# Bench machine for driving small screws automatically

## Who needs it
- Small electronics and toy assemblers who still close plastic housings by hand.
- They buy from regional dealers, who set up, teach and repair the machine on site.
- It is a mid-priced product: cost matters, but a machine that drops screws comes back.

## What it must do
- Pick up M2 pan-head screws (ISO 7045, cross recess, 4 to 8 mm, plain or stainless steel) and drive them to a set torque, normally 0.1 N·m.
- One screw every 5 s, even at the farthest position.
- Hold at least 40 housings at once (body 30.9 × 32.9 mm, rim 39 × 34 mm, 18 mm high). A full holder is swapped by hand and fits one way only.
- Reach screw points 30 to 100 mm above the work surface.
- Return to a taught point within 0.2 mm.
- Carry 8 kg of work, and 3 kg at the tool for dealers' own tooling.

## What it must fit
- Bench space 1.0 × 1.0 m, 0.9 m high, including all movement.
- Under 90 kg.
- 220 V single phase, 500 W; shop air at 0.4 to 0.6 MPa.
- The dealers' stock screw feeder: 258 × 130 mm, 171 mm high. It offers one screw at a time on its long centreline, 117.5 mm from its middle and 91 mm above its feet.

## Safety and service
- A stop button within the operator's reach takes power off all motion. The tool must not sink when power fails.
- A dropped screw must not jam the machine or reach live parts.
- Electrics can be serviced without lifting the machine.

## Making it
- 300 a year.
- We are a sheet-metal and machining shop. The tooling budget covers one simple dedicated tool, and no moulds.
- Two fitters assemble with hand tools.

**Design reasoning**

## What the brief turns into

The bit must reach the feeder's pick-up point and every housing. A 7 × 7 grid at 54 mm pitch holds 49 housings on a plate 390 mm square. With the feeder beside it, the bit has to cover about 440 mm sideways. The holder also has to pass fully under the bit and come out 80 mm clear of it for loading, about 490 mm. Both horizontal axes therefore get 500 mm, and the vertical axis 100 mm.

Load cases:
- **Head:** about 7 kg plus 3 kg of tooling, so 10 kg.
- **Table:** about 9 kg with holder, plus 8 kg of work, so 17 kg.
- **Vertical slide:** 21 N of its own weight plus 30 N.

## Who moves: the work or the bridge

| Choice | Taken | Also weighed | Why it loses |
|---|---|---|---|
| Front-to-back motion | Table moves under a fixed bridge | Bridge moves over fixed work | Needs guides on both sides and moving cables for two axes |
| Bridge | Two columns | One post with an arm | The 10 kg head would hang up to 580 mm out: 57 N·m on one joint |
| Horizontal drives | Toothed belt, 60 mm a turn | Ball screw, 10 mm lead at 300 mm/s | About 5.3 s a screw at the farthest nest |
| Holding the screw | Vacuum nozzle | Magnetic bit; blowing through a hose | Stainless screws do not stick; a 4 mm screw with a 4 mm head can tumble |

The moving table costs bench depth. The holder sweeps from 79 mm in front of the base to 109 mm behind it. In return, its back edge comes 83 mm clear of the bit's line for loading.

## One module, used twice

Both horizontal axes share one bed: a 660 mm aluminium channel with two 15 mm rails 96 mm apart. At 600 beds a year this section earns the one die. Milling the channel from solid would cut away 88 × 26 mm along its whole length.

With 10 kg at the bit, 166 mm in front of the rail seats, the moment is 16 N·m. That puts about 85 N on each of the four blocks, which is little against this size's dynamic rating of over 11 kN.

The 20-tooth, 3 mm pulley has a pitch radius of 9.55 mm. The motor's 0.95 N·m at 800 rpm gives 100 N at 800 mm/s; its 2.2 N·m holding torque gives 230 N.
- Head at 5 m/s²: 50 N plus about 15 N friction.
- Table at 4 m/s²: 68 N plus about 15 N.

The drive housing arches over the pulley and holds the shaft's far end in a second bearing. It slides in slots to tension the belt.

A runaway table carries ½ × 17 × 0.8² = 5.4 J. Two urethane buffers at each end have 11 mm in which to stop it: about 490 N on average plus the motor's push, for which their hardness has yet to be chosen.

## A tool that gives way

The vertical axis uses a 12 mm ball screw of 10 mm lead. Its motor hangs behind the slide, over the beam, because an in-line motor and brake would raise the head. At 1,800 rpm it gives 170 N at 300 mm/s against 51 N of weight.

A ball screw runs back under load, so a 0.32 N·m brake holds it: 0.32 × 2π / 0.010 = 200 N. A long tension spring offsets the slide's own 21 N: by about 5 N at the top of the stroke and 23 N at the bottom, plus its initial tension.

The driver and the nozzle ride on separate blocks of one miniature rail. The nozzle stands 1.5 mm ahead of the bit and can rise 10 mm once it meets the work; the driver can rise 8 mm against two springs. The bit thus follows the screw without exact timing from the vertical axis. The nozzle's 4.1 mm pocket takes the 4 mm head.

## Where a lost screw goes

The table's slot is walled by two kerbs standing 3.8 mm above the deck. Beside them the saddle clears the deck by 4.8 mm, more than the 4 mm screw head. A folded cover lies over the guides, and the saddle passes round both its edges. At the height of the beam's cover it would leave only 3.3 mm under the table, and a screw lying on it could be caught. It therefore sits 1.5 mm lower, for 4.8 mm here too. Its edges are folded 7.8 mm deep instead of 9, which leaves 1.4 mm above the saddle; its own sag takes 0.7 mm of that at most. Its screw heads stand up 2.2 mm, so two grooves of that depth, 20 mm wide, run along the table's underside above them.

## Frame weight and stiffness

The base is four bolted and dowelled aluminium plates with windows, about 8.6 kg. The same plates in steel would add some 16 kg and could push the machine past 90 kg.

The columns are only 12 mm thick in the head's direction. With ends held square, the pair gives 2 × 12EI/L³ ≈ 970 N/mm (I = 147.6 × 12³/12, L = 331 mm). The bridge sways at least 0.05 mm under 50 N and must settle before the bit goes down.

## Materials and processes

At 300 a year, programs and jigs pay, and moulds do not.

| Pieces | Material | Process | What it asks of the shape |
|---|---|---|---|
| Axis beds | 6063-T6 | Extruded, milled | One constant section |
| Frame, columns, saddles, head plates | 6061-T6 | Milled, some anodised | Flat plates worked from two sides; edge holes in jigs |
| Shell, panels, covers, brackets | Steel DC01 | Laser cut, most bent, coated | Stock sheet, 1.6 mm inside radius |
| Deck | Stainless 304 | Laser cut, bent | No paint to wear under screws and hands |
| Electrics drawer | Galvanised steel | Laser cut, bent | Bare, so it earths what it carries |
| Carrier, tray, nest plate | Phenolic laminate | Milled | Light, and kind to housings |
| Vacuum body; nozzle | Brass; stainless 420 | Turned, milled | Nozzle hardened |

Rails, motors, belts, ball screw, brake, driver, supplies, drives and pneumatics are bought.

## The feeder sits where the bit cannot adjust

The bit's line is fixed front to back, and the feeder does not ride on the table. Its shelf therefore sits in slots with 5 mm of setting. It overhangs the left edge and is screwed into the side plate.

## Leads and the stop circuit

Five lines go to the head through a 28-link drag chain: Z motor, brake, home sensor, driver and vacuum. They climb the left column; the X motor's lead climbs the right.

The stop button parts the 48 V and 32 V supplies, disables the drives and lets the brake close. The feeder runs on the 24 V that the controls must keep, so it has a small relay of its own on the interface board, for its 10 W or 0.4 A. That relay drops with the main one, and both come back only with the reset button.

## Assembly and service

Both modules are built on the bench. The base is bolted round the first; tray, panels and deck follow. The left column goes on, then the second module onto its dowels, then the right column. The head is built on its back plate, with the nozzle last, up over the bit. The wired drawer slides in from behind. For service, the rear panel comes off, the leads are disconnected and the drawer slides out.

## Check against the brief

The model that follows still lacks the guard; it can't be released without it.

| Target | Verdict |
|---|---|
| 5 s a screw | To be tested. Farthest nest: 1.4 s across and back, 1.0 s vertical, 1.2 s driving 8 mm, 0.2 s gripping, about 3.8 s |
| M2 screws at 0.1 N·m | Driver range 0.03 to 0.35 N·m; pick-up and seating to be tested |
| 40 housings, one way only | Met: 49; two pins sit off the middle |
| 30 to 100 mm above the work surface | Met: 18 to 118 mm |
| Within 0.2 mm | To be tested; sway, belt, motor lag and homing all count |
| 8 kg and 3 kg | Met by drives (at worst 83 N of 100 N) and main guides; the brake, and tooling hung on the floating guide, to be tested |
| 1.0 × 1.0 × 0.9 m | Met without the guard: about 876 wide, 906 deep in motion, 800 high; the guard's fit has to be worked out |
| Under 90 kg | Estimated at 70 to 80 kg without the guard; to be weighed with it |
| 220 V, 500 W | Draw to be measured; the supplies can give 522 W together, before their own losses. If the draw passes 500 W, the drives' current must come down |
| Air at 0.4 to 0.6 MPa | Regulator covers it with 0.05 to 0.7 MPa; vacuum to be tested |
| Stock feeder | Met: its screw waits 220.5 mm left of the middle and 265 mm above the bench; the nozzle reaches 250 mm and 209 to 309 mm |
| Stop, no sinking | Axes, driver and feeder are cut off. The button stands 194 mm behind the front edge, within reach. The 200 N brake is to be tested, and so is whether table and head stop before a hand can get past the loading door |
| Dropped screws | To be tested: saddle over deck and table over cover both leave 4.8 mm for a 4 mm head, but a screw that stands on its head is 5.6 to 9.6 mm tall and has to be knocked over. Keeping screws off live parts isn't shown: one that hops a kerb can fall through the gaps behind and in front of the table's drive housing, 8.8 and 5.8 mm wide, which must both be covered |
| Service from behind | To be tested: the drawer comes out, but the keypad's and pendant's leads end 160 mm inside; they need slack, or plugs at the drawer's rear |
| Tooling, two fitters | One extrusion die, no moulds; hours and cost not costed |

The work area is open, and I can't leave its guarding to the dealer. The machine needs a guard round its whole sweep, with the stop and reset buttons outside and a loading door that cuts motion as the stop button does; teaching with the door open needs slow travel and an enabling switch on the pendant.

Weak spots that stay open:
- There are no encoders, so a lost step shows only at the next homing. How often to home within a batch has to be worked out. The table can be pushed while the open door cuts its power, so the machine must home after every loading.
- The vertical axis has no seals beyond its folded covers and the wipers on its guide blocks; a trial must show whether the ball screw needs its own.
- A crash with the float bottomed can put up to 600 N on the tool, far above its working load. Either the vertical motor's current is cut near the work, or the floating guide and nozzle must be proved for that force.

design.py (build123d, millimetres) builds the pieces and their assembly, and ends with product, the parts list, where each made piece names the folder of its shop programs. Its other words: bodies: what moves as one, the first standing still; joins: how the copies of a body hold; joints: a tree, each at 0 in the pose drawn; stops: copies that meet at the end of a range; loops: pins that close a linkage; couples: gears, screws, belts and cables; springs: their two ends; cables: drawn only; order: each copy with the way it comes from, and how far; show: about six seconds of the product at work; carries: the load of its use; yearly: how many are made in a year; spec: the ratings, loads, sizes and flows of such a product; drives: what moves each axis; tools: tool points with their payload; unit: two parts of one bought reducer or screw. Part 1 of 5:

FILE: design.py
"""Bench screw-driving robot: a moving table (Y) under a fixed bridge (X), whose head (Z) carries a vacuum screwdriver."""

import math
from collections import defaultdict

from build123d import *


def both(half, middle=0):
    return (middle - half, middle + half)


def grid(across, along):
    return [(a, b) for a in across for b in along]


def row(count, pitch, middle=0):
    return [middle + (k - (count - 1) / 2) * pitch for k in range(count)]


def shifted(points, by):
    return [(a + by[0], b + by[1]) for a, b in points]


# ---------------------------------------------------------------- shop standards
COVER_T, PANEL_T, STRIP_T, AXIS_COVER_T, RETAINER_T, POCKET_T = 1.21, 1.52, 0.91, 1.9, 2.28, 2.28  # stock sheet
# Cut edges of sheet are broken 0.2 to 0.5 before coating: small pieces in the tumbler, large or limp ones by brush, in the flat. The break is not drawn
BEND_R = 1.6
COVER_B, PANEL_B = BEND_R + COVER_T, BEND_R + PANEL_T  # what a square bend takes from each face
SEAM = 0.2
PITCH = {3: 0.5, 4: 0.7, 5: 0.8, 6: 1.0, 8: 1.25, 10: 1.5}
CLEAR = {3: 3.4, 4: 4.5, 5: 5.5, 6: 6.6, 8: 9.0, 10: 11.0}
COUNTERBORE = {3: (6.0, 3.2), 4: (7.5, 4.2), 5: (9.5, 5.2), 6: (11.0, 6.2), 8: (14.0, 8.2)}  # for ISO 4762 heads
CLINCH = {3: (4.2, 6.3, 1.5), 4: (5.4, 7.9, 2.0), 5: (6.4, 8.7, 2.0)}  # self-clinching nuts: shank, body, height
WASHER = {4: (9, 4.3, 0.8), 5: (10, 5.3, 1)}  # ISO 7089: outside, bore, thickness
DOWEL, PRESS, BEARING_FIT = 6, 0.02, 0.01
DOWEL_TIGHT, DOWEL_SLIP = both(PRESS, DOWEL)
PIN = 3  # the small dowels of the floating tool
PIN_TIGHT, PIN_SLIP = both(PRESS, PIN)
LEAD_IN = 0.5

# ---------------------------------------------------------------- linear module, used for X and for Y (x along it, z off the rail seat)
TRAVEL = 500
BED_L, BED_W, BED_H, BED_WEB, BED_LEG, BED_LIP = 660, 130, 38, 12, 21, 2
BED_BOLTS = grid(both(54.5), (-10, -28))
BED_DOWELS = grid(both(38), (-6,))
RAIL_L, RAIL_W, RAIL_H, RAIL_PITCH, RAIL_SEAT, RAIL_Y = 640, 15, 15, 60, 9.7, 48  # HGR15
RAIL_HOLES = row(11, RAIL_PITCH)
BLOCK_L, BLOCK_W, BLOCK_H, BLOCK_SPACING = 61.4, 34, 28, 64  # HGH15CA
BLOCK_HOLES = grid(both(13), both(13))
BLOCKS = grid(both(BLOCK_SPACING / 2), both(RAIL_Y))
MOTOR_W, MOTOR_PILOT, MOTOR_SHAFT, MOTOR_SHAFT_L = 56.4, 38.1, 8, 38  # NEMA 23 with a long shaft
MOTOR_HOLES = grid(both(23.57), both(23.57))  # NEMA 23
MOTOR_L, Z_MOTOR_L, MOTOR_SLOT = 76, 56, 4
WHEEL_X = 296  # motor at one end, idler at the other, for a belt 1263-3M
PULLEY_TEETH, BELT_PITCH, PULLEY_R, PULLEY_HUB = 20, 3, 9.17, 7  # HTD 3M
BELT_T, BELT_W, BELT_Z = 1.2, 15, 3.25
TOWER_X, TOWER_W, TOWER_H, BELT_WAY = (-13, MOTOR_W / 2), 38, 27, 26  # the drive housing arches over the pulley
OUTBOARD_Z, PILOT_DEPTH = BELT_Z + BELT_W + 2, 2.5  # the bearing on the shaft's end, and the motor's recess
EAR_W, EAR_T, EAR_SCREWS = 79, 3, grid(both(16), both(34.5))  # the housing slides on its ears, under the rail blocks
BAY_X, BAY_R = WHEEL_X - 37, 7  # motor and housing lift out through this notch in the bed
IDLER_D, IDLER_FLANGE, IDLER_L, IDLER_GAP = 28, 32, 18, 2.5
IDLER_SPACER = (12, 8.2)  # outside and bore
IDLER_Y, IDLER_Z = PULLEY_R - IDLER_D / 2, BELT_Z - 1.5  # the clamped run lies parallel to the rails
B608, B688 = (8, 22, 7, 12.5), (8, 16, 5, 10.6)  # bore, outside, width, inner ring
SADDLE_L, SADDLE_W, SADDLE_T, RISER_L, RISER_W, RISER_H, RISER_Y = 104, 136, 8, 92, 14, 22, 85
SADDLE_RELIEF = 3.5  # beside the bed it clears the kerb, and a screw that lies on the deck
RISER_BOLTS, RISER_DOWELS = grid(both(40), both(RISER_Y)), grid((0,), both(RISER_Y))
SADDLE_SCREWS = [(x + a, y + b) for x, y in BLOCKS for a, b in BLOCK_HOLES]
CLAMP_L, CLAMP_T, CLAMP_H, JAW_T = 36, 9, 26, 5
CLAMP_Y = PULLEY_R + BELT_T
JAW_TEETH, JAW_GROOVE = row(11, BELT_PITCH), (1.8, 1.2, -8)  # width, depth and upper end
CLAMP_SCREWS, JAW_SCREWS = both(12), grid(both(6), (-5,))
SENSOR_AT, SENSOR_SCREWS, SENSOR_FOOT = (-298, 23), both(10), 2.5
FLAG_X, FLAG_L, FLAG_H, FLAG_LEG = -40, 20, 21, 18
FLAG_SCREWS = grid(both(5), (-13,))
BUFFER, BUFFER_Z = (12, 25), BLOCK_H + 6  # meets the saddle 3 mm past the end of travel, and has 11 mm to give
COVER_W, COVER_Z, COVER_LIP = 150, 46, 9
COVER_PROUD = AXIS_COVER_T - COVER_T  # an axis cover is thicker than the sheets beside it
COVER_PLAY = 0.5  # a side, before coating, between the lips of the beam's front cover and the end caps that it slides over

# ---------------------------------------------------------------- base
WIDTH = 716
FRAME_Z = (26.5, 158.5)
FLOOR_Z, DECK_Z = FRAME_Z[0] - PANEL_T, FRAME_Z[1] + COVER_T
FRAME_X, SIDE_T, CROSS_T = 330, 20, 16
BASE_Y, Y_BED_Z = 371, 133  # middle of the Y module
FRAME_Y = both(BED_L / 2 + CROSS_T, BASE_Y)
SIDE_X = FRAME_X - SIDE_T / 2
FRONT_JOINT, REAR_JOINT = ((60, 102), (81,)), ((60, 145), (78, 127))  # heights of the bolts and dowels in a side plate's ends
CROSS_WINDOW, MIDDLE_WINDOW = ((95, 295), (44, 136)), (both(75), (44, 84))
ARCH_X, ARCH_Z, ARCH_MIDDLE = 290, 114, (75, 92)  # the drawer passes under the rear cross plate
SIDE_WINDOWS = [((-290, -165), (48, 92)), ((-125, 0), (48, 138)), ((20, 145), (48, 138))]
BUTTON_NOTCH = (-145, 112)
FEET = both(314)
PANEL_SCREWS = (-169, 0, 169)
PANEL_SCREW_Z = (35, 147)
TRAY_CROSS_SCREWS, TRAY_SIDE_SCREWS = both(230), (-150, 120)
DECK_LIP = 20
DECK_SCREWS = (-321, -82, 82, 321)
BEARER_W, BEARER_H, KERB = 8, 30, (3, 5)  # two bars carry the deck, wall its slot off from the electrics and stand up through it
BEARER_X = BED_W / 2 + 1 + BEARER_W / 2  # no screw passes between bearer and bed
BEARER_SCREWS = (-22.5, -7.5)  # below the deck
BEARERS = shifted(grid(both(BEARER_X), BEARER_SCREWS), (0, FRAME_Z[1]))
KERB_W = 2 * (BEARER_X - BEARER_W / 2 + KERB[0])  # over both kerbs
SHELL_X, SHELL_Y, SHELL_TOP = WIDTH / 2 - COVER_T - 0.1, COVER_T + 0.1, 156
SHELL_SCREWS, TRAY_LIP = grid((40, 265, 490), (37,)), 20
RECESS_W, RECESS_TOP = 354, 84
ROCKER_AT, SOCKET_AT, KEYPAD_AT = (-141, 57), (134, 56), (267, 82)
ROCKER_CUT, SOCKET_CUT, KEYPAD_CUT, INLET_CUT = (26, 22), (26, 14), (100, 30), (27.5, 31.5)
BEZEL = (143, 49)
BUTTON_X, BUTTON_Y, BUTTON_D, STOP_D = 335, row(4, 44, 128), 19, 16
STRIP_W, STRIP_Y, STRIP_SCREW_Y = 36, (30, 214), 37
REAR_X = FRAME_X + 3
FAN_AT, INLET_AT, REGULATOR_AT, AIR_HOLE = (-195, 78), (255, 80), (135, 82), (30, 82)
FAN_SCREWS, REGULATOR_SCREWS = grid(both(25), both(25)), grid(both(20), (13,))
GROMMET_D, LEAD_HOLE = 12, (-270, 508)
Y_COVER_L, SPACER_SCREWS = 720, both(30)
Y_COVER_LIP, Y_COVER_Z = 7.8, Y_BED_Z + COVER_Z + COVER_PROUD - 1.5  # lower than the beam's cover, so that the table clears a screw that lies on it
Y_BUFFERS = both(22)  # the loaded table meets a pair of buffers at each end

# the electrics lie on a drawer, which slides out backward on two ledges of the bottom tray
DRAWER_X, DRAWER_Y, DRAWER_Z, LEDGE_X = ARCH_X - 2, (337, FRAME_Y[1]), FRAME_Z[0] + PANEL_T, 272
DRAWER_FIXING_Z = 39
DRAWER_STUDS, STUD_PLAY = grid(both(100), (DRAWER_FIXING_Z,)), 0.8  # its front slides onto two clinched studs, which hold it down
DRAWER_SCREWS = grid(PANEL_SCREWS, (DRAWER_FIXING_Z,))
REAR_SCREWS = grid(PANEL_SCREWS, PANEL_SCREW_Z[1:]) + grid(both(305), (DRAWER_FIXING_Z,))
EARTH_Y = 688
UNITS = {  # middle, size and fixing holes
    "Motor supply": ((-212, 452), (115, 215, 30), grid(both(25), both(75))),
    "Driver supply": ((235, 590), (80, 140, 34), grid(both(25), both(50))),
    "Logic supply": ((222, 430), (97, 129, 30), grid(both(25), both(40))),
    "Power relay": ((-120, 490), (45, 58, 57), grid(both(17), both(10))),
    "Regeneration clamp": ((-55, 490), (40, 80, 30), grid((0,), both(20))),
    "Valve": ((30, 625), (22, 70, 28), grid((0,), both(12))),
    "Ejector": ((-5, 625), (20, 80, 32), grid((0,), both(25))),
    "Earth bar": ((120, EARTH_Y), (100, 10, 12), grid(both(45), (0,))),
}
DRIVES_AT, DRIVE_SIZE, DRIVE_HOLES = [(x, 625) for x in row(3, 82, -150)], (75, 118, 34), grid((0,), both(56))  # Z, Y and X
CARD_AT, CARD_SIZE, CARD_HOLES = (90, 515), (160, 100), grid(both(74), both(44))
BOARD_AT, BOARD_SIZE, BOARD_HOLES, BOARD_T = (118, 625), (130, 80), grid(both(60), both(35)) + grid((0,), both(14)), 1.6
STANDOFF_L, EARTH_WAYS = 10, row(8, 10)
INLET_EARTH, DRAWER_EARTH, TRAY_EARTH, DECK_EARTH = (235, 676), (200, EARTH_Y), (185, 305), (85, EARTH_Y - 10)
FRONT_EARTH, REAR_EARTH, SHELL_EARTH, FRAME_EARTH = (-115, -12), (205, 88), (140, 70), (105, 140)
VENTS = grid(row(17, 10), (110, 180))
BOARD_SOCKETS = {
    "supply": (50, 14), "relay": (50, -12),
    "keypad": (49, -31), "stop": (38, -31), "reset": (25, -31), "pause": (12, -31), "start": (-1, -31), "presenter": (-20, -31), "enable": (-38, -31), "fan": (-49, -31),
    "driver": (40, 31), "valve": (26, 31), "vacuum": (12, 31), "home y": (-4, 31), "home x": (-20, 31), "home z": (-36, 31), "brake": (-49, 31),
    "card": (-52, 0),
}

# ---------------------------------------------------------------- bridge
BEAM_Y, BEAM_Z = (530, 680), 555
COLUMN_Y, COLUMN_T, COLUMN_TOP = sum(BEAM_Y) / 2, 12, 625
COLUMN_D = BEAM_Y[1] - BEAM_Y[0] - 2 * COVER_T
X_BED_Y = BEAM_Y[0] + COVER_Z
BEAM_BOTTOM, BEAM_TOP = both(COVER_W / 2, BEAM_Z)
COLUMN_BOLTS, COLUMN_DOWELS = grid(both(62), (45, 140)), grid(both(62), (92,))
LOW_WINDOW, HIGH_WINDOW = ((-10, 50), (62, 122)), ((13, 56), (486, 524))  # cable ways
COLUMN_SCREWS = (182, 468)
TIE_MOUNTS = grid((31,), row(3, 140, 310))  # for the leads that climb a column
LIP_NOTCH = (4.5, COVER_LIP)  # the front cover's lower lip slides through it; width and depth
CAP_T, CAP_POCKET, CAP_SCREWS = WIDTH / 2 - FRAME_X - COLUMN_T, (57, 63, 12), grid(both(65.5), both(63))
BEAM_SCREW_X, BEAM_SCREW_Z = 352, both(50)
BEAM_SLOT = 20  # from the front face to the rear cover: the saddle passes here
POCKET_Z, POCKET_W, POCKET_D = (457, 506), 86, 40
POCKET_LIP, POCKET_SCREWS = 14, grid(both(14), (496,))  # the pendant's cable passes between the lips
CHAIN_Y, CHAIN_H, CHAIN_W, CHAIN_PITCH, CHAIN_BEND, CHAIN_X = 638, 20, 42, 25, 7, -208  # 15 x 30 drag chain
CHAIN_LOWER, CHAIN_UPPER, CHAIN_SCREWS = 11, 11, grid((20,), both(8))  # the last upper link stays straight at the end of travel; both ends lie behind the hood
CHAIN_TURN = 180 / CHAIN_BEND
CHAIN_Z = BEAM_TOP + CHAIN_H / 2
CHAIN_SPAN = CHAIN_PITCH / math.tan(math.radians(CHAIN_TURN / 2))
BEAM_HOLE, OBLONG, OBLONG_R = (-280, CHAIN_Y), (26, 42), 8

# ---------------------------------------------------------------- head (origin: foot of the back plate's front face)
HEAD_X, HEAD_Z, BACK_T, BACK_H = -238, 420, 10, 270
HEAD_Y = X_BED_Y - BLOCK_H - RISER_H - BACK_T
HEAD_W, HEAD_FRONT, HEAD_BACK, ROOF_Z, ROOF_ANGLE, HOOD_Z = 100, -76, 94, 292, 14, 213
HEAD_NOTCH = (70, 42)
BACK_W = HEAD_W - 2 * COVER_T
HEAD_SCREWS, HOOD_SCREWS = row(3, 105, 123), (25, 75)
Z_RANGE = (-90, 10)
Z_RAIL_L, Z_RAIL_AT, Z_BLOCKS = 240, (-16, 128), both(BLOCK_SPACING / 2, 164)
Z_RAIL_HOLES = row(4, RAIL_PITCH)
Z_BUFFER, Z_BUFFER_X = (8, 12), -17  # hangs over the slide's top edge
Z_SLEEVE, SLEEVE_SEAT = (20, 14, 21), (20.4, 2)  # stands round the ball screw, under the nut
Z_SENSOR_AT, Z_FLAG_Z = (-40.5, 254), 238
SCREW_AT, SCREW_D, SCREW_LEAD = (24, -15), 12, 10  # ball screw 1210
SCREW_END = 6  # its pulley seat, which the M8 x 1 lock nuts pass over
NUT_D, NUT_FLANGE, NUT_L, NUT_HOLES = 24, (40, 28, 10), 30, grid(both(13.9), both(8))
NUT_SEAT = NUT_D + 0.05
SUPPORT_W, SUPPORT_SCREWS = 42, both(16)
RIB_X, RIB_H = (Z_RAIL_AT[0] + RAIL_W / 2, SCREW_AT[0] - SUPPORT_W / 2), 2  # the rail lies against one flank, both bearing blocks against the other
FOOT_BLOCK, TOP_BLOCK = (26, 14, 27), (250, 16, 30)  # height on the plate, thickness, depth
FOOT_SEAT, SUPPORT_SCREW_Z, RETAINER_SCREWS = 6, 6, grid(both(10.5), both(10.5))
TOP_SEAT = 2 * B608[2] - 0.3  # the bearings stand proud, so that the retainer clamps them
TOP_Z = TOP_BLOCK[0] + TOP_BLOCK[1] - TOP_SEAT + 2 * B608[2]
MOUNT_T, MOUNT_ARM, MOUNT_SCREWS, Z_BELT_W, Z_BELT_L = 8, (-12, -39), row(3, 30), 9, 219
Z_MOTOR_Y = SCREW_AT[1] + math.sqrt(((Z_BELT_L - PULLEY_TEETH * BELT_PITCH) / 2) ** 2 - SCREW_AT[0] ** 2)
Z_PULLEY_Z = BACK_H + 5
BRAKE_D, BRAKE_L, BRAKE_BORE, BRAKE_PCD = 39, 14, 14, 33  # on the Z motor's shaft, above its pulley
BRAKE_POST = (8, 4.3, 18)  # it stands on two of the motor's screws, and slides with it
BRAKE_LEAD_HOLE, BRAKE_GROMMET = (-36, Z_MOTOR_Y), (9, 5)  # hole and bore
BRAKE_Z = BACK_H + MOUNT_T + BRAKE_POST[2] + RETAINER_T
BRACKET_X, BRACKET_SCREWS = (0, 46), (8, 38)
BRACKET_SHELF = (BRACKET_X[0], 20)  # it carries the chain's end bracket, and leaves the last link free to hinge
HOOD_HOLE, Z_PLUG = (-23, 250), (-15, 248)
CLIP_AT, CLIP_SCREW, CLIP_R = (82, 262), [(0, -10)], 4.3  # holds the screwdriver's lead, behind its slack loop
FILTER_AT, FILTER_SCREWS, FILTER_R = (-48, 288), grid(both(14), (-15,)), 10
SLIDE_W, SLIDE_T, SLIDE_H, SLIDE_STEP = 68, 10, 247, (1, 170)
SLIDE_Y = -BLOCK_H - SLIDE_T
NUT_BRACKET_T, NUT_BRACKET_SCREWS = 10, (11, 28)
POST_Y, POST_Z, POST_L, POST_D, POST_NECK, POST_HOOK = -BLOCK_H - SLIDE_T / 2, 78, 10.5, 5, 3, 7.5
BALANCE_D, BALANCE_WIRE = 9.5, 1.1
BALANCE_L = BACK_H + MOUNT_T / 2 - POST_Z + POST_NECK + BALANCE_WIRE

# floating tool, at heights above the slide's foot
BIT_Y = -106
MINI_L, MINI_W, MINI_H, MINI_Z, MINI_HOLES = 105, 12, 8, 62.5, row(4, 25)  # MGN12
MINI_BLOCK, MINI_BLOCK_HOLES = (34.7, 27, 13), grid(both(10), both(7.5))  # MGN12C
LONG_BLOCK, LONG_BLOCK_HOLES, MINI_THREAD = (45.4, 27, 13), grid(both(10), both(10)), 3.5  # MGN12H
FLOAT_Y = SLIDE_Y - MINI_BLOCK[2]
NOZZLE_BLOCK_Z, DRIVER_BLOCK_Z, NOZZLE_FLOAT, DRIVER_FLOAT = 31, 83.5, 10, 8
FLOAT_STOP, FLOAT_STOP_Z = (8, 21), 5  # the yoke hangs on it by the top of its slot
GUIDE_LIP = 1.5  # yoke and driver plate lie against the reference sides of their blocks
YOKE_SINK, PLATE_SINK = 3, 6  # depths of the counterbores
YOKE_W, YOKE_T, YOKE_Z, YOKE_SLOT = MINI_BLOCK[1] + 2 * GUIDE_LIP, 8, (-60, 56), (14, -52, FLOAT_STOP_Z + FLOAT_STOP[0] / 2)
YOKE_SCREWS, YOKE_PINS, YOKE_PIN_SEAT = both(11), both(5), 5
ARM_T, ARM_NOSE = 10, 10
PLATE_T, PLATE_PAD, PLATE_TOP, PLATE_SCREWS, PLATE_PINS = 10, 9, 101, both(5), both(11.5)
SEAT_D, YOKE_SEAT, PLATE_SEAT, NOZZLE_SPRING_D, NOZZLE_WIRE = 5.4, 12, 8, 5, 0.5
PIN_SEAT = 6  # of the dowels in the driver plate, and of the one that stands in the nozzle's spring
GRIP_W, GRIP_FRONT, GRIP_Z, SEAT_T, GRIP_T, GRIP_BORE, SEAT_BORE = 60, 24, 1, 10, 12, 28, 22.5
GRIP_TOP = GRIP_Z + SEAT_T + GRIP_T
GRIP_BACK = FLOAT_Y - PLATE_PAD - BIT_Y
GRIP_SLIT, GRIP_SCREW_X = 3.4, -19.5
BOLT_X, BOLT_Y, BOLT_L = 23, -66, 100
LUG_W, LUG_Z, LUG_TOP, LUG_SCREWS, LUG_POCKET, FLOAT_SPRING_D, FLOAT_WIRE = 14, 50, 62, (38, 55), 7, 6.4, 0.7
LUG_FOOT = GRIP_TOP + DRIVER_FLOAT  # the clamp stops against it
STEM_D, BODY_D, BODY_L, SLEEVE_D, SLEEVE_L, PORT_Z, PORT_FLAT = 10, 16, 16, 11, 14, -8, 7
CHAMBER_D, BIT_D, BIT_NECK, BIT_L, BIT_GROOVE = 5, 4, 2.2, 120, 9
STEM_L, BUSH_ROOM, ARM_HOLE = 6, 2.5, 6.5
SEAL_BUSH = (STEM_D - 1, BIT_D + 0.07, BUSH_ROOM - 0.1)  # outside, bore, length: it follows the bit by 0.5 each way, and the vacuum draws it onto the stem
NOZZLE_D, NOZZLE_L, NOZZLE_COLLAR, NOZZLE_THREAD, NOZZLE_BORE, NOZZLE_POCKET = 5, 21, (9, 3), 8, 3.4, (4.1, 1.5)  # for ISO 7045 M2 heads
NOZZLE_FLATS = 8  # for a spanner
BODY_Z = YOKE_Z[0] - ARM_T
TIP_Z = BODY_Z - BODY_L - SLEEVE_L - NOZZLE_L

# ---------------------------------------------------------------- table, fixture and presenter
TABLE_Y = 141
TABLE_W, TABLE_T, TABLE_GRID = 300, 8, row(6, 50)
TABLE_GROOVE = (20, 2.2)  # width and depth; it passes over the heads of the Y cover's screws
TABLE_DOWELS, CARRIER_BOLTS = grid((0,), both(100)), grid(both(125), both(125))
TABLE_Z = Y_BED_Z + BLOCK_H + RISER_H
FIXTURE_AT = (40, 3)
CORNER_L, CORNER_W, CORNER_H, CORNER_SCREWS, CORNER_PLAY = 29, 10, 11, [(-5, 13), (13, -5)], 0.2  # the play is set out in the screw holes
TRAY_W, TRAY_T, TRAY_WINDOW, TRAY_WINDOWS = 386, 12, 150, grid(both(85), both(85))
TRAY_PINS, TRAY_PIN, TRAY_BUSH = grid(both(176), (80,)), (8, 10), (12, 8, 10)  # off the middle, so that the tray seats one way only
BUSH_SEAT, SHANK_SEAT = TRAY_BUSH[0] - 0.03, DOWEL - 0.07  # laminate gives, and is reamed tighter than metal
CARRIER_W, CARRIER_T = TRAY_W + 2 * (CORNER_W + CORNER_PLAY), 8
NEST_PLATE_W, NEST_PLATE_T, NEST_COUNT, NEST_PITCH = 390, 8, 7, 54
NESTS = grid(row(NEST_COUNT, NEST_PITCH), row(NEST_COUNT, NEST_PITCH))
NEST_SIZE, NEST_R, NEST_H = (49.6, 41), 14, 15
NEST_POCKET, NEST_POCKET_R, NEST_MOUTH = (31, 33), 3, 18
NEST_LEAD_IN = (1.2, 30)  # width, and angle off the wall
NEST_HOLES, NEST_HOLE_D, NEST_HOLE_DEPTH, EJECTOR_Y, EJECTOR_D = grid(both(20), both(6)), 4.2, 9, 11, 5.2
TRAY_SCREWS = grid(both(182), (-162, 0, 162))
LOADED_NESTS, WORK_H = grid(row(4, NEST_PITCH, NEST_PITCH / 2), (0,)), 18
PRESENTER_X, PRESENTER_L, PRESENTER_W, PRESENTER_FOOT, PRESENTER_H, PRESENTER_STEP = -338, 258, 130, 7, 171, (39, 89)
PRESENTER_Y = HEAD_Y + BIT_Y
HOPPER_X, HOPPER_FLOOR, DISC_X, DISC_D, NOTCH_R, FEED_RAIL_X = (-88, 12), 55, 105, 28, 12.5, -82
SHELF_T, SHELF_GAP, SHELF_NOTCH, SHELF_SPACER_D = 10, 4, 12, 10
SHELF_PAD_D, SHELF_SINK, SHELF_SETTING = 20, 6.2, 5  # the shelf is slid until the screw lies under the bit
SHELF_L, SHELF_W = (size + 2 * (CORNER_W + CORNER_PLAY) for size in (PRESENTER_L, PRESENTER_W))
SHELF_SLOTS = grid((35,), both(70))
SHELF_ANCHORS = grid((-SIDE_X - PRESENTER_X,), both(45))  # into the left side plate
SHELF_Z = DECK_Z + SHELF_GAP


# ================================================================ features
WAYS = {"+x": (1, 0, 0), "-x": (-1, 0, 0), "+y": (0, 1, 0), "-y": (0, -1, 0), "+z": (0, 0, 1), "-z": (0, 0, -1)}
ADD, CUT = Mode.ADD, Mode.SUBTRACT
ORIGIN = [(0, 0)]


def on(way, level, points=ORIGIN):
    """Places on the face at that level which looks that way; a point gives the other two coordinates, in the order x, y, z."""
    k = "xyz".index(way[1])
    return [Plane((*p[:k], level, *p[k:]), x_dir=(0, 1, 0) if k == 0 else (1, 0, 0), z_dir=WAYS[way]).location for p in points]


def sunk(places, depth):
    return [place * Pos(0, 0, -depth) for place in places]


def block(x, y, z, mode=ADD):
    with Locations((sum(x) / 2, sum(y) / 2, sum(z) / 2)):
        Box(abs(x[1] - x[0]), abs(y[1] - y[0]), abs(z[1] - z[0]), mode=mode)


def boss(places, d, height):
    with Locations(*places):
        Cylinder(d / 2, height, align=(Align.CENTER, Align.CENTER, Align.MIN))


def drill(places, d, depth):
    with Locations(*places):
        Cylinder(d / 2, depth, align=(Align.CENTER, Align.CENTER, Align.MAX), mode=CUT)


def tap(places, m, depth):
    """A blind thread, drilled three pitches deeper."""
    drill(places, m, depth)
    drill(places, round(m - PITCH[m] + 0.01, 1), depth + 3 * PITCH[m])


def counterbore(places, m, thickness, depth=None):
    drill(places, CLEAR[m], thickness)
    drill(places, COUNTERBORE[m][0], depth or COUNTERBORE[m][1])


def seat(places, d, depth):
    """A bore with its lead-in."""
    drill(places, d, depth)
    with Locations(*places):
        Cone(d / 2, d / 2 + LEAD_IN, LEAD_IN, align=(Align.CENTER, Align.CENTER, Align.MAX), mode=CUT)


def sweep_across(sketch, axis, span, mode):
    """Extrudes a sketch, drawn in the other two coordinates, between two levels of an axis."""
    plane = {"x": Plane.YZ.offset(span[0]), "y": Plane.XZ.offset(-span[0]), "z": Plane.XY.offset(span[0])}[axis]
    extrude(plane * sketch, span[1] - span[0], dir=WAYS["+" + axis], mode=mode)


def prism(axis, span, corners, mode=ADD):
    """An outline of corners (a, b) or (a, b, radius), extruded along an axis."""
    with BuildSketch() as sketch:
        Polygon(*[c[:2] for c in corners], align=None)
        for a, b, radius in (c for c in corners if len(c) == 3):
            fillet(sketch.vertices().sort_by_distance((a, b, 0))[0], radius)
    sweep_across(sketch.sketch, axis, span, mode)


def pad(axis, span, size, radius, points=ORIGIN, mode=ADD):
    """Rounded rectangles, or slots where the radius is half their width, extruded along an axis."""
    with BuildSketch() as sketch:
        with Locations(*points):
            if 2 * radius >= min(size):
                SlotOverall(max(size), min(size), rotation=90 * (size[1] > size[0]))
            elif radius:
                RectangleRounded(*size, radius)
            else:
                Rectangle(*size)
    sweep_across(sketch.sketch, axis, span, mode)


def window(axis, span, a, b, radius):
    pad(axis, span, (abs(a[1] - a[0]), abs(b[1] - b[0])), radius, [(sum(a) / 2, sum(b) / 2)], CUT)


def turned(corners, mode=ADD):
    """An outline of (radius, z), revolved about z."""
    with BuildSketch(Plane.XZ) as sketch:
        Polygon(*corners, align=None)
    revolve(sketch.sketch, Axis.Z, mode=mode)


def hexagon(across_flats, span):
    with BuildSketch() as sketch:
        RegularPolygon(across_flats / 2, 6, major_radius=False)
    sweep_across(sketch.sketch, "z", span, ADD)


def setback(t, angle):
    return (BEND_R + t) * math.tan(math.radians(angle / 2))


def flange(corner, run, rise, span, height, t, angle=90):
    """A bend and its flange. The sheet's outer face runs toward the sharp corner, and the flange rises from it by height; span lies along the bend."""
    back, outer = setback(t, angle), BEND_R + t
    centre, turn = Vector(-back, outer), math.radians(angle)
    ahead, outward = Vector(math.cos(turn), math.sin(turn)), Vector(math.sin(turn), -math.cos(turn))
    along = Vector(WAYS[run]).cross(Vector(WAYS[rise]))
    start = min(v * sum(along) for v in span)
    with BuildSketch(Plane(Vector(corner) + along * start, x_dir=WAYS[run], z_dir=along)) as section:
        with BuildLine():
            CenterArc(centre, outer, -90, angle)
            CenterArc(centre, BEND_R, -90, angle)
            Line((-back, 0), (-back, t))
            Polyline(centre + outward * outer, ahead * height, ahead * height - outward * t, centre + outward * BEND_R)
        make_face()
    extrude(section.sketch, abs(span[1] - span[0]), dir=along)


def corners(length, width):
    """Places of four corner blocks round a rectangle."""
    x, y = length / 2 + CORNER_PLAY, width / 2 + CORNER_PLAY
    return [Pos(a, b) * Rot(0, 0, 90 * k) for k, (a, b) in enumerate([(-x, -y), (x, -y), (x, y), (-x, y)])]


def corner_screws(length, width):
    return [tuple((place * Pos(*p)).position)[:2] for place in corners(length, width) for p in CORNER_SCREWS]


def roof_height(y):
    return ROOF_Z + (y - HEAD_FRONT) * math.tan(math.radians(ROOF_ANGLE))


# ================================================================ made pieces: linear module
def make_bed():
    with BuildPart() as bed:
        outer, lip = BED_W / 2, RAIL_Y + RAIL_W / 2
        prism("x", both(BED_L / 2), bed_section())
        block(both(BED_L / 2), (-outer, lip), (0, BED_LIP), CUT)  # the master rail lies against the lip that is left
        tap(on("+z", 0, grid(RAIL_HOLES, both(RAIL_Y))), 4, 8)
        for width, floor in ((MOTOR_W, -BED_WEB), (EAR_W, -EAR_T / 2)):
            window("z", (floor, 0), (BAY_X, BED_L), both(width / 2 + SEAM), BAY_R)
        drill(on("+z", 0, shifted(EAR_SCREWS, (WHEEL_X, 0))), 4, BED_WEB)
        drill(on("+z", 0, [(-WHEEL_X, IDLER_Y)]), 8, BED_WEB)
        drill(on("+z", 0, shifted(grid(SENSOR_SCREWS, (0,)), SENSOR_AT)), 3, BED_WEB)
        drill(on("+z", 0, [SENSOR_AT]), CLEAR[6], BED_WEB)
        for way, end in zip(("-x", "+x"), both(BED_L / 2)):
            tap(on(way, end, BED_BOLTS), 8, 20)
            drill(on(way, end, BED_DOWELS), DOWEL_SLIP, 12)
    return bed.part


def bed_section():
    outer, inner = BED_W / 2, BED_W / 2 - BED_LEG
    return [(-outer, BED_LIP), (-outer, -BED_H, 1), (-inner, -BED_H, 1), (-inner, -BED_WEB, 3), (inner, -BED_WEB, 3), (inner, -BED_H, 1), (outer, -BED_H, 1), (outer, BED_LIP)]


def make_drive_housing():
    """About the motor's axis. It is open toward -x, so that it goes on over pulley and belt."""
    with BuildPart() as housing:
        half, (ear_low, ear_top) = MOTOR_W / 2, both(EAR_T / 2)
        block(both(half), both(half), (-BED_WEB, ear_low))
        block(both(half), both(EAR_W / 2), (ear_low, ear_top))
        block(TOWER_X, both(TOWER_W / 2), (ear_top, TOWER_H))
        window("z", (-BED_WEB, OUTBOARD_Z), (-MOTOR_W, BELT_WAY / 2), both(BELT_WAY / 2), BELT_WAY / 2)
        seat(on("-z", -BED_WEB), MOTOR_PILOT, PILOT_DEPTH)  # H7, for the NEMA 23 pilot
        seat(on("-z", OUTBOARD_Z), B688[1] - BEARING_FIT, B688[2])  # 688 bearing
        drill(on("+z", TOWER_H), B688[1] - 3, TOWER_H - OUTBOARD_Z)
        drill(on("+z", ear_top, MOTOR_HOLES), CLEAR[4], BED_WEB + ear_top)
        pad("z", (ear_low, ear_top), (CLEAR[4] + MOTOR_SLOT, CLEAR[4]), CLEAR[4], EAR_SCREWS, CUT)  # slots, to tension the belt
    return housing.part


def make_saddle():
    with BuildPart() as saddle:
        a, b, c, d = SADDLE_L / 2, SADDLE_W / 2, RISER_L / 2, RISER_Y + RISER_W / 2
        half = [(c, -d, 2), (c, -b - 6, 9), (a, -b, 9), (a, b, 9), (c, b + 6, 9), (c, d, 2)]
        prism("z", (0, RISER_H), half + [(-x, -y, r) for x, y, r in half])
        block(both(a), both(RISER_Y - RISER_W / 2), (SADDLE_T, RISER_H), CUT)  # the cover passes between the risers
        for side in (-1, 1):
            block(both(a), (side * BED_W / 2, side * d), (0, SADDLE_RELIEF), CUT)
        drill(on("+z", SADDLE_T, SADDLE_SCREWS), CLEAR[4], SADDLE_T)
        drill(on("+z", SADDLE_T, grid(CLAMP_SCREWS, (CLAMP_Y + CLAMP_T / 2,))), CLEAR[3], SADDLE_T)
        drill(on("+z", SADDLE_T, shifted(FLAG_SCREWS, (FLAG_X, SENSOR_AT[1]))), 3, SADDLE_T)
        drill(on("+z", RISER_H, RISER_BOLTS), 5, RISER_H)
        drill(on("+z", RISER_H, RISER_DOWELS), DOWEL_TIGHT, RISER_H)
    return saddle.part


def make_belt_clamp():
    with BuildPart() as clamp:
        block(both(CLAMP_L / 2), (0, CLAMP_T), (-CLAMP_H, 0))
        tap(on("+z", 0, grid(CLAMP_SCREWS, (CLAMP_T / 2,))), 3, 9)
        drill(on("-y", 0, JAW_SCREWS), 3, CLAMP_T)
    return clamp.part


def make_belt_jaw():
    with BuildPart() as jaw:
        heel, (groove, depth, groove_top) = 2, JAW_GROOVE
        block(both(CLAMP_L / 2), (-JAW_T, 0), (-CLAMP_H, -0.5))
        block(both(CLAMP_L / 2), (0, BELT_T), (-heel, -0.5))  # it rocks on this heel, so that the screws squeeze the belt
        pad("y", (-depth, 0), (groove, 2 * (CLAMP_H + groove_top)), groove, grid(JAW_TEETH, (-CLAMP_H,)), CUT)  # HTD 3M teeth
        drill(on("+y", 0, JAW_SCREWS), CLEAR[3], JAW_T)
    return jaw.part


def idler_outline():
    rim, face, bore, web = IDLER_FLANGE / 2, IDLER_D / 2, (B608[1] - BEARING_FIT) / 2, B608[1] / 2 - 2
    low, high = both(IDLER_GAP / 2, IDLER_L / 2)
    outside = [(rim, 0), (rim, 1), (face, 1), (face, IDLER_L - 1), (rim, IDLER_L - 1), (rim, IDLER_L)]
    inside = [(bore + LEAD_IN, IDLER_L), (bore, IDLER_L - LEAD_IN), (bore, high), (web, high), (web, low), (bore, low), (bore, LEAD_IN), (bore + LEAD_IN, 0)]
    return outside, inside


def make_idler():
    with BuildPart() as idler:
        outside, inside = idler_outline()
        turned(outside + inside)  # M7 seats for two 608 bearings, whose outer rings shut the web in
    return idler.part


def spacer(d, bore, length):
    with BuildPart() as ring:
        boss(on("+z", 0), d, length)
        drill(on("+z", length), bore, length)
    return ring.part


def make_idler_spacer():
    return spacer(*IDLER_SPACER, IDLER_GAP)


def make_flag():
    with BuildPart() as flag:
        blade = COVER_T / 2
        block(both(FLAG_L / 2), (-FLAG_LEG, blade - COVER_B), (-COVER_T, 0))
        flange((0, blade, 0), "+y", "-z", both(FLAG_L / 2), FLAG_H, COVER_T)
        drill(on("+z", 0, FLAG_SCREWS), CLEAR[3], COVER_T)
    return flag.part


# ================================================================ made pieces: base
def make_side_plate():
    with BuildPart() as plate:
        (low, high), end, (notch_y, notch_z), face = FRAME_Z, BED_L / 2, BUTTON_NOTCH, SIDE_T / 2
        prism("x", both(face), [(-end, low), (end, low), (end, high), (notch_y, high), (notch_y, notch_z, 12), (-end, notch_z)])
        column = COLUMN_Y - BASE_Y
        for y, z in SIDE_WINDOWS + [([column + y for y in LOW_WINDOW[0]], LOW_WINDOW[1])]:
            window("x", both(face), y, z, 12)
        drill(on("+x", face, shifted(COLUMN_BOLTS, (column, 0))), 8, SIDE_T)
        drill(on("+x", face, shifted(COLUMN_DOWELS, (column, 0))), DOWEL_SLIP, SIDE_T)
        for way, y, (bolts, dowels) in zip(("-y", "+y"), both(end), (FRONT_JOINT, REAR_JOINT)):
            tap(on(way, y, grid((0,), bolts)), 6, 13)
            drill(on(way, y, grid((0,), dowels)), DOWEL_SLIP, 12)
        tap(on("+z", high, [(0, PRESENTER_Y - BASE_Y + y) for _, y in SHELF_ANCHORS]), 5, 12)
        tap(on("-z", low, grid((0,), FEET)), 10, 20)
        tap(on("-z", low, grid((0,), TRAY_SIDE_SCREWS)), 4, 10)
    return plate.part


def cross_plate_dowels(joint):
    return shifted(BED_DOWELS, (0, Y_BED_Z)) + grid(both(SIDE_X), joint[1])


def cross_plate_holes(joint, deck_screws, panel_screws):
    """What both cross plates have; the outer face looks toward -y."""
    face = -CROSS_T / 2
    counterbore(on("-y", face, shifted(BED_BOLTS, (0, Y_BED_Z))), 8, CROSS_T)
    counterbore(on("-y", face, grid(both(SIDE_X), joint[0])), 6, CROSS_T)
    counterbore(on("-y", face, BEARERS), 4, CROSS_T)
    drill(on("-y", face, cross_plate_dowels(joint)), DOWEL_TIGHT, CROSS_T)
    tap(on("-y", face, panel_screws), 3, 7)
    tap(on("+z", FRAME_Z[1], grid(deck_screws, (0,))), 3, 7)
    tap(on("+z", FRAME_Z[1], grid(SPACER_SCREWS, (0,))), 4, 11)


def make_cross_plate():
    with BuildPart() as plate:
        faces = both(CROSS_T / 2)
        block(both(FRAME_X), faces, FRAME_Z)
        for side in (-1, 1):
            window("y", faces, [side * x for x in CROSS_WINDOW[0]], CROSS_WINDOW[1], 12)
        window("y", faces, *MIDDLE_WINDOW, 12)
        cross_plate_holes(FRONT_JOINT, DECK_SCREWS[1:3], grid(PANEL_SCREWS, PANEL_SCREW_Z[:1]))
        tap(on("-z", FRAME_Z[0], grid(TRAY_CROSS_SCREWS, (0,))), 4, 10)
    return plate.part


def make_rear_cross_plate():
    with BuildPart() as plate:
        (low, high), (middle_x, middle_z) = FRAME_Z, ARCH_MIDDLE
        half = [(middle_x, middle_z, 5), (middle_x, ARCH_Z, 12), (ARCH_X, ARCH_Z, 12), (ARCH_X, low), (FRAME_X, low), (FRAME_X, high)]
        prism("y", both(CROSS_T / 2), half + [(-c[0], *c[1:]) for c in half[::-1]])
        cross_plate_holes(REAR_JOINT, DECK_SCREWS, REAR_SCREWS)
        tap(on("+y", CROSS_T / 2, [(-FRAME_EARTH[0], FRAME_EARTH[1])]), 4, 10.5)
    return plate.part


def make_deck_bearer():
    """Its kerb lies toward +y, and the deck's seat at z = 0."""
    with BuildPart() as bar:
        length, face = both(BED_L / 2), BEARER_W / 2
        block(length, both(face), (-BEARER_H, 0))
        block(length, (face - KERB[0], face), (0, KERB[1]))
        for way, end in zip(("-x", "+x"), length):
            tap(on(way, end, grid((0,), BEARER_SCREWS)), 4, 10)
    return bar.part


CROSS_Y = both((BED_L + CROSS_T) / 2, BASE_Y)
TRAY_FIXINGS = grid(TRAY_CROSS_SCREWS, CROSS_Y[:1]) + shifted(grid(both(SIDE_X), TRAY_SIDE_SCREWS), (0, BASE_Y))
FEET_AT = shifted(grid(both(SIDE_X), FEET), (0, BASE_Y))
UNIT_FIXINGS = [p for at, size, holes in UNITS.values() for p in shifted(holes, at)]
DRIVE_FIXINGS = [p for at in DRIVES_AT for p in shifted(DRIVE_HOLES, at)]
STANDOFFS = shifted(CARD_HOLES, CARD_AT) + shifted(BOARD_HOLES, BOARD_AT)
DECK_FIXINGS = grid(DECK_SCREWS[1:3], CROSS_Y[:1]) + grid(DECK_SCREWS, CROSS_Y[1:])
SHELF_FIXINGS, ANCHOR_FIXINGS = (shifted(points, (PRESENTER_X, PRESENTER_Y)) for points in (SHELF_SLOTS, SHELF_ANCHORS))


def make_bottom_tray():
    with BuildPart() as tray:
        wall, top = SHELL_X - PANEL_T, FRAME_Z[0]
        edge, front, recess = wall - PANEL_B, SHELL_Y + PANEL_B + SEAM, RECESS_W / 2 + PANEL_B + 1
        half = [(recess, FRAME_Y[0], 1), (recess, front, 1), (edge, front, 1), (edge, BEAM_Y[1] - 2, 1), (FRAME_X, BEAM_Y[1] - 2, 1), (FRAME_X, FRAME_Y[1] - SEAM, 1)]
        stop, relief = DRAWER_Y[0] - SEAM, 2
        half += [(LEDGE_X, FRAME_Y[1] - SEAM, 1), (LEDGE_X, stop - PANEL_B)]
        prism("z", (FLOOR_Z, top), half + [(-c[0], *c[1:]) for c in half[::-1]])
        pad("z", (FLOOR_Z, top), (relief, 6), 1, grid(both(LEDGE_X - relief / 2), (stop - PANEL_B,)), CUT)
        flange((0, stop, FLOOR_Z), "+y", "+z", both(LEDGE_X - relief), TRAY_LIP, PANEL_T)  # the drawer's stop
        drill(on("+y", stop, DRAWER_STUDS), 4, PANEL_T)
        for run, x in zip(("-x", "+x"), both(wall)):
            flange((x, 0, FLOOR_Z), run, "+z", (front + 5, BEAM_Y[0] - 10), TRAY_LIP, PANEL_T)
            drill(on(run, x, SHELL_SCREWS), CLINCH[3][0], PANEL_T)
        drill(on("+z", top, TRAY_FIXINGS), CLEAR[4], PANEL_T)
        drill(on("+z", top, FEET_AT), CLEAR[10], PANEL_T)
        drill(on("+z", top, [TRAY_EARTH]), 4, PANEL_T)
        pad("z", (FLOOR_Z, top), (4, 50), 2, VENTS, CUT)
    return tray.part


def make_drawer():
    with BuildPart() as drawer:
        front, back = DRAWER_Y
        block(both(DRAWER_X), (front + PANEL_B, back - PANEL_B), (FRAME_Z[0], DRAWER_Z))
        for run, y in zip(("-y", "+y"), DRAWER_Y):
            flange((0, y, FRAME_Z[0]), run, "+z", both(DRAWER_X), TRAY_LIP, PANEL_T)
        drill(on("-y", front, DRAWER_STUDS), 4 + STUD_PLAY, PANEL_T)
        drill(on("+y", back, DRAWER_SCREWS), CLINCH[3][0], PANEL_T)
        drill(on("+z", DRAWER_Z, UNIT_FIXINGS), CLEAR[3], PANEL_T)
        drill(on("+z", DRAWER_Z, DRIVE_FIXINGS + STANDOFFS), CLINCH[3][0], PANEL_T)
        drill(on("+z", DRAWER_Z, [INLET_EARTH, DRAWER_EARTH]), 4, PANEL_T)
    return drawer.part

def make_shell():
    with BuildPart() as shell:
        face, height, cheek = (SHELL_Y, SHELL_Y + PANEL_T), (FLOOR_Z, SHELL_TOP), RECESS_W / 2
        relief = 2
        block(both(SHELL_X - PANEL_B), face, height)
        block(both(cheek + PANEL_B), face, (FLOOR_Z, RECESS_TOP), CUT)
        pad("y", face, (6, relief), 1, grid(both(cheek + PANEL_B), (RECESS_TOP - relief / 2,)), CUT)
        for side, outward, inward in ((-1, "-x", "+x"), (1, "+x", "-x")):
            flange((side * SHELL_X, SHELL_Y, 0), outward, "+y", height, BEAM_Y[0] - SEAM - SHELL_Y, PANEL_T)
            flange((side * cheek, SHELL_Y, 0), inward, "+y", (FLOOR_Z, RECESS_TOP - relief), FRAME_Y[0] - PANEL_T - SEAM - SHELL_Y, PANEL_T)
            drill(on(outward, side * SHELL_X, SHELL_SCREWS), CLEAR[3], PANEL_T)
        drill(on("+x", SHELL_X, [SHELL_EARTH]), 4, PANEL_T)
        pad("y", face, KEYPAD_CUT, 0.5, [KEYPAD_AT], CUT)
    return shell.part


def make_front_panel():
    with BuildPart() as panel:
        face, half, top = (-PANEL_T, 0), RECESS_W / 2 + PANEL_T, RECESS_TOP + PANEL_T
        block(both(half), face, (FLOOR_Z, top - PANEL_B))
        flange((0, 0, top), "+z", "-y", both(half), FRAME_Y[0] - SHELL_Y - PANEL_T - SEAM, PANEL_T)  # roofs the recess
        drill(on("+y", 0, grid(PANEL_SCREWS, PANEL_SCREW_Z[:1])), CLEAR[3], PANEL_T)
        drill(on("+z", top, [FRONT_EARTH]), 4, PANEL_T)
        pad("y", face, ROCKER_CUT, 0.5, [ROCKER_AT], CUT)
        pad("y", face, SOCKET_CUT, 0.5, [SOCKET_AT], CUT)
    return panel.part


def make_rear_panel():
    with BuildPart() as panel:
        face, height, fan = (0, COVER_T), (FLOOR_Z, FRAME_Z[1] - SEAM), 28
        block(both(REAR_X - COVER_B), face, height)
        for run, x in zip(("-x", "+x"), both(REAR_X)):
            flange((x, COVER_T, 0), run, "-y", height, FRAME_Y[1] + COVER_T - BEAM_Y[1] - SEAM, COVER_T)
        drill(on("-y", 0, REAR_SCREWS + DRAWER_SCREWS + shifted(FAN_SCREWS, FAN_AT)), CLEAR[3], COVER_T)
        drill(on("-y", 0, shifted(REGULATOR_SCREWS, REGULATOR_AT)), CLINCH[3][0], COVER_T)
        drill(on("-y", 0, [AIR_HOLE]), GROMMET_D, COVER_T)
        drill(on("-y", 0, [REAR_EARTH]), 4, COVER_T)
        pad("y", face, INLET_CUT, 0.5, [INLET_AT], CUT)  # IEC 60320 C14 with fuse drawer
        for z in row(7, 7):
            pad("y", face, (round(2 * math.sqrt(fan**2 - z**2)), 4), 2, [(FAN_AT[0], FAN_AT[1] + z)], CUT)
    return panel.part


def make_deck():
    with BuildPart() as deck:
        sheet, edge, back = (FRAME_Z[1], DECK_Z), WIDTH / 2 - COVER_B, FRAME_Y[1] + COVER_T
        (near, far), waist = (BEAM_Y[0] - SEAM, BEAM_Y[1] + SEAM), FRAME_X - SEAM
        half = [(edge, COVER_B), (edge, near), (waist, near), (waist, far), (REAR_X, far), (REAR_X, back, 2)]
        prism("z", sheet, half + [(-c[0], *c[1:]) for c in half[::-1]])
        flange((0, 0, DECK_Z), "-y", "-z", both(edge - 0.5), DECK_LIP, COVER_T)
        for run, x in zip(("-x", "+x"), both(WIDTH / 2)):
            flange((x, 0, DECK_Z), run, "-z", (COVER_B + 0.5, near), DECK_LIP, COVER_T)
        pad("z", sheet, (KERB_W + 1, BED_L + 1), 0.5, [(0, BASE_Y)], CUT)
        drill(on("+z", DECK_Z, DECK_FIXINGS), CLEAR[3], COVER_T)
        drill(on("+z", DECK_Z, grid(SPACER_SCREWS, CROSS_Y)), CLEAR[4], COVER_T)
        drill(on("+z", DECK_Z, SHELF_FIXINGS), CLINCH[5][0], COVER_T)
        drill(on("+z", DECK_Z, ANCHOR_FIXINGS), CLEAR[5], COVER_T)
        drill(on("+z", DECK_Z, [DECK_EARTH]), 4, COVER_T)
        drill(on("+z", DECK_Z, [LEAD_HOLE]), GROMMET_D, COVER_T)
        drill(on("+z", DECK_Z, [(BUTTON_X, STRIP_SCREW_Y)]), CLINCH[3][0], COVER_T)
        button_holes(DECK_Z, BUTTON_X)
    return deck.part


def button_holes(level, x):
    drill(on("+z", level, grid((x,), BUTTON_Y[:3])), BUTTON_D + 0.3, 2)
    drill(on("+z", level, [(x, BUTTON_Y[3])]), STOP_D + 0.3, 2)


def make_button_strip():
    with BuildPart() as strip:
        pad("z", (0, STRIP_T), (STRIP_W, STRIP_Y[1] - STRIP_Y[0]), 14, [(0, sum(STRIP_Y) / 2)])
        button_holes(STRIP_T, 0)
        drill(on("+z", STRIP_T, [(0, STRIP_SCREW_Y)]), CLEAR[3], STRIP_T)
    return strip.part


def make_keypad_bezel():
    with BuildPart() as bezel:
        pad("z", (0, STRIP_T), BEZEL, 1)
        pad("z", (0, STRIP_T), KEYPAD_CUT, 0.5, mode=CUT)
        pad("z", (0, STRIP_T), (KEYPAD_CUT[0] + 3, 8), 0.5, mode=CUT)  # the keypad's barbs pass here
    return bezel.part


def axis_cover(length, screws, m, play=0, lip=COVER_LIP):
    """A shallow channel, its outer face at z = 0. It slides out lengthwise, with table and head left in place."""
    with BuildPart() as cover:
        half = COVER_W / 2 + play
        block(both(length / 2), both(half - COVER_B), (-AXIS_COVER_T, 0))
        for run, y in zip(("-y", "+y"), both(half + COVER_PROUD)):
            flange((0, y, 0), run, "-z", both(length / 2), lip, AXIS_COVER_T)
        drill(on("+z", 0, screws), CLEAR[m], AXIS_COVER_T)
    return cover.part


def make_y_cover():
    return axis_cover(Y_COVER_L, grid([y - BASE_Y for y in CROSS_Y], SPACER_SCREWS), 4, lip=Y_COVER_LIP)


COVER_SPACER_H = Y_COVER_Z - AXIS_COVER_T - DECK_Z
Y_BUFFER_AT = grid(Y_BUFFERS, (Y_BED_Z + BUFFER_Z - DECK_Z,))


def make_cover_spacer():
    with BuildPart() as bar:
        block(both(KERB_W / 2), both(CROSS_T / 2), (0, COVER_SPACER_H))
        drill(on("-z", 0, grid(SPACER_SCREWS, (0,))), CLEAR[4], COVER_SPACER_H)
        tap(on("+y", CROSS_T / 2, Y_BUFFER_AT), 4, 8)
    return bar.part


# ================================================================ made pieces: bridge
def on_x_bed(points):
    """Points of the X bed's end, as a column has them."""
    return [(X_BED_Y - COLUMN_Y - z, BEAM_Z + y) for y, z in points]


LIP_Z = BEAM_BOTTOM + COVER_T - AXIS_COVER_T / 2


def make_column():
    with BuildPart() as column:
        face = COLUMN_T / 2
        block(both(face), both(COLUMN_D / 2), (FRAME_Z[0], COLUMN_TOP))
        for y, z in (LOW_WINDOW, HIGH_WINDOW):
            window("x", both(face), y, z, 8)
        pad("x", both(face), (2 * LIP_NOTCH[1], LIP_NOTCH[0]), LIP_NOTCH[0], [(-COLUMN_D / 2, LIP_Z)], CUT)
        drill(on("+x", face, COLUMN_BOLTS + on_x_bed(BED_BOLTS)), CLEAR[8], COLUMN_T)
        drill(on("+x", face, COLUMN_DOWELS + on_x_bed(BED_DOWELS)), DOWEL_TIGHT, COLUMN_T)
        drill(on("+x", face, shifted(CAP_SCREWS, (0, BEAM_Z))), 5, COLUMN_T)
        drill(on("+x", face, on_x_bed([(0, BUFFER_Z)])), 4, COLUMN_T)
        for way, y in zip(("-y", "+y"), both(COLUMN_D / 2)):
            tap(on(way, y, grid((0,), COLUMN_SCREWS)), 3, 7)
    return column.part


def make_end_cap():
    """Its hollow, toward -x, clears the bolt heads and leads the cables from the column into the beam."""
    with BuildPart() as cap:
        half, (low, high), (side, top, depth) = COLUMN_D / 2, both(COVER_W / 2 - COVER_T), CAP_POCKET
        screw_x = BEAM_SCREW_X - FRAME_X - COLUMN_T
        prism("x", (0, CAP_T), [(-half, low, 2), (half, low, 2), (half, high, 2), (-half, high, 2)])
        window("x", (0, depth), both(side), (low - 20, top), 8)
        counterbore(on("+x", CAP_T, CAP_SCREWS), 5, CAP_T)
        drill(on("+x", CAP_T, shifted(POCKET_SCREWS, (0, -BEAM_Z))), 3, CAP_T - depth)
        for way, y in zip(("-y", "+y"), both(half)):
            tap(on(way, y, grid((screw_x,), BEAM_SCREW_Z)), 3, 7)
        tap(on("+z", high, [(screw_x, 0)]), 3, 6)
    return cap.part


def make_column_cover():
    with BuildPart() as cover:
        half, height = COLUMN_D / 2 + COVER_T, (FRAME_Z[0] + SEAM, BEAM_BOTTOM - COVER_PROUD - COVER_PLAY - 2 * SEAM)
        block((-COVER_T, 0), both(half - COVER_B), height)
        for run, y in zip(("-y", "+y"), both(half)):
            flange((0, y, 0), run, "-x", height, COLUMN_T + CAP_T, COVER_T)
            drill(on(run, y, grid((-CAP_T - COLUMN_T / 2,), COLUMN_SCREWS)), CLEAR[3], COVER_T)
    return cover.part


def make_beam_front_cover():
    return axis_cover(WIDTH, grid(both(BEAM_SCREW_X), BEAM_SCREW_Z), 3, COVER_PLAY)


CHAIN_FIXINGS = [(CHAIN_X - x, CHAIN_Y + y) for x, y in CHAIN_SCREWS]


def make_beam_rear_cover():
    with BuildPart() as cover:
        half, leg, to_cover = COVER_W / 2, BEAM_Y[1] - BEAM_Y[0] - BEAM_SLOT, (0, -BEAM_Y[1])
        block(both(WIDTH / 2), (-COVER_T, 0), both(half - COVER_B))
        flange((0, 0, half), "+z", "-y", both(WIDTH / 2), leg, COVER_T)
        flange((0, 0, -half), "-z", "-y", both(FRAME_X - SEAM), leg, COVER_T)
        drill(on("+y", 0, grid(both(BEAM_SCREW_X), BEAM_SCREW_Z)), CLEAR[3], COVER_T)
        drill(on("+z", half, shifted(grid(both(BEAM_SCREW_X), (COLUMN_Y,)), to_cover)), CLEAR[3], COVER_T)
        drill(on("+z", half, shifted(CHAIN_FIXINGS, to_cover)), CLINCH[3][0], COVER_T)
        pad("z", (half - COVER_T, half), OBLONG, OBLONG_R, shifted([BEAM_HOLE], to_cover), CUT)
    return cover.part


def make_pendant_pocket():
    with BuildPart() as pocket:
        half, height = POCKET_W / 2, both((POCKET_Z[1] - POCKET_Z[0]) / 2)
        bend = BEND_R + POCKET_T
        block((0, POCKET_T), both(half - bend), height)
        for outward, inward, y in zip(("-y", "+y"), ("+y", "-y"), both(half)):
            flange((0, y, 0), outward, "+x", height, POCKET_D - bend, POCKET_T)
            flange((POCKET_D, y, 0), "+x", inward, height, POCKET_LIP, POCKET_T)
        drill(on("-x", 0, shifted(POCKET_SCREWS, (0, -sum(POCKET_Z) / 2))), CLEAR[3], POCKET_T)
    return pocket.part


# ================================================================ made pieces: head
RISER_Z = BEAM_Z - HEAD_Z
SUPPORT_FIXINGS = [grid([SCREW_AT[0] + x for x in SUPPORT_SCREWS], (z + SUPPORT_SCREW_Z,)) for z, _, _ in (FOOT_BLOCK, TOP_BLOCK)]
SLIDE_SCREWS = [(Z_RAIL_AT[0] + x, z + b) for z in Z_BLOCKS for x, b in BLOCK_HOLES]
LUG_FIXINGS = grid(both(BOLT_X), LUG_SCREWS)
Z_FLAG_FIXINGS = [(Z_SENSOR_AT[0] - y, Z_FLAG_Z + x) for x, y in FLAG_SCREWS]
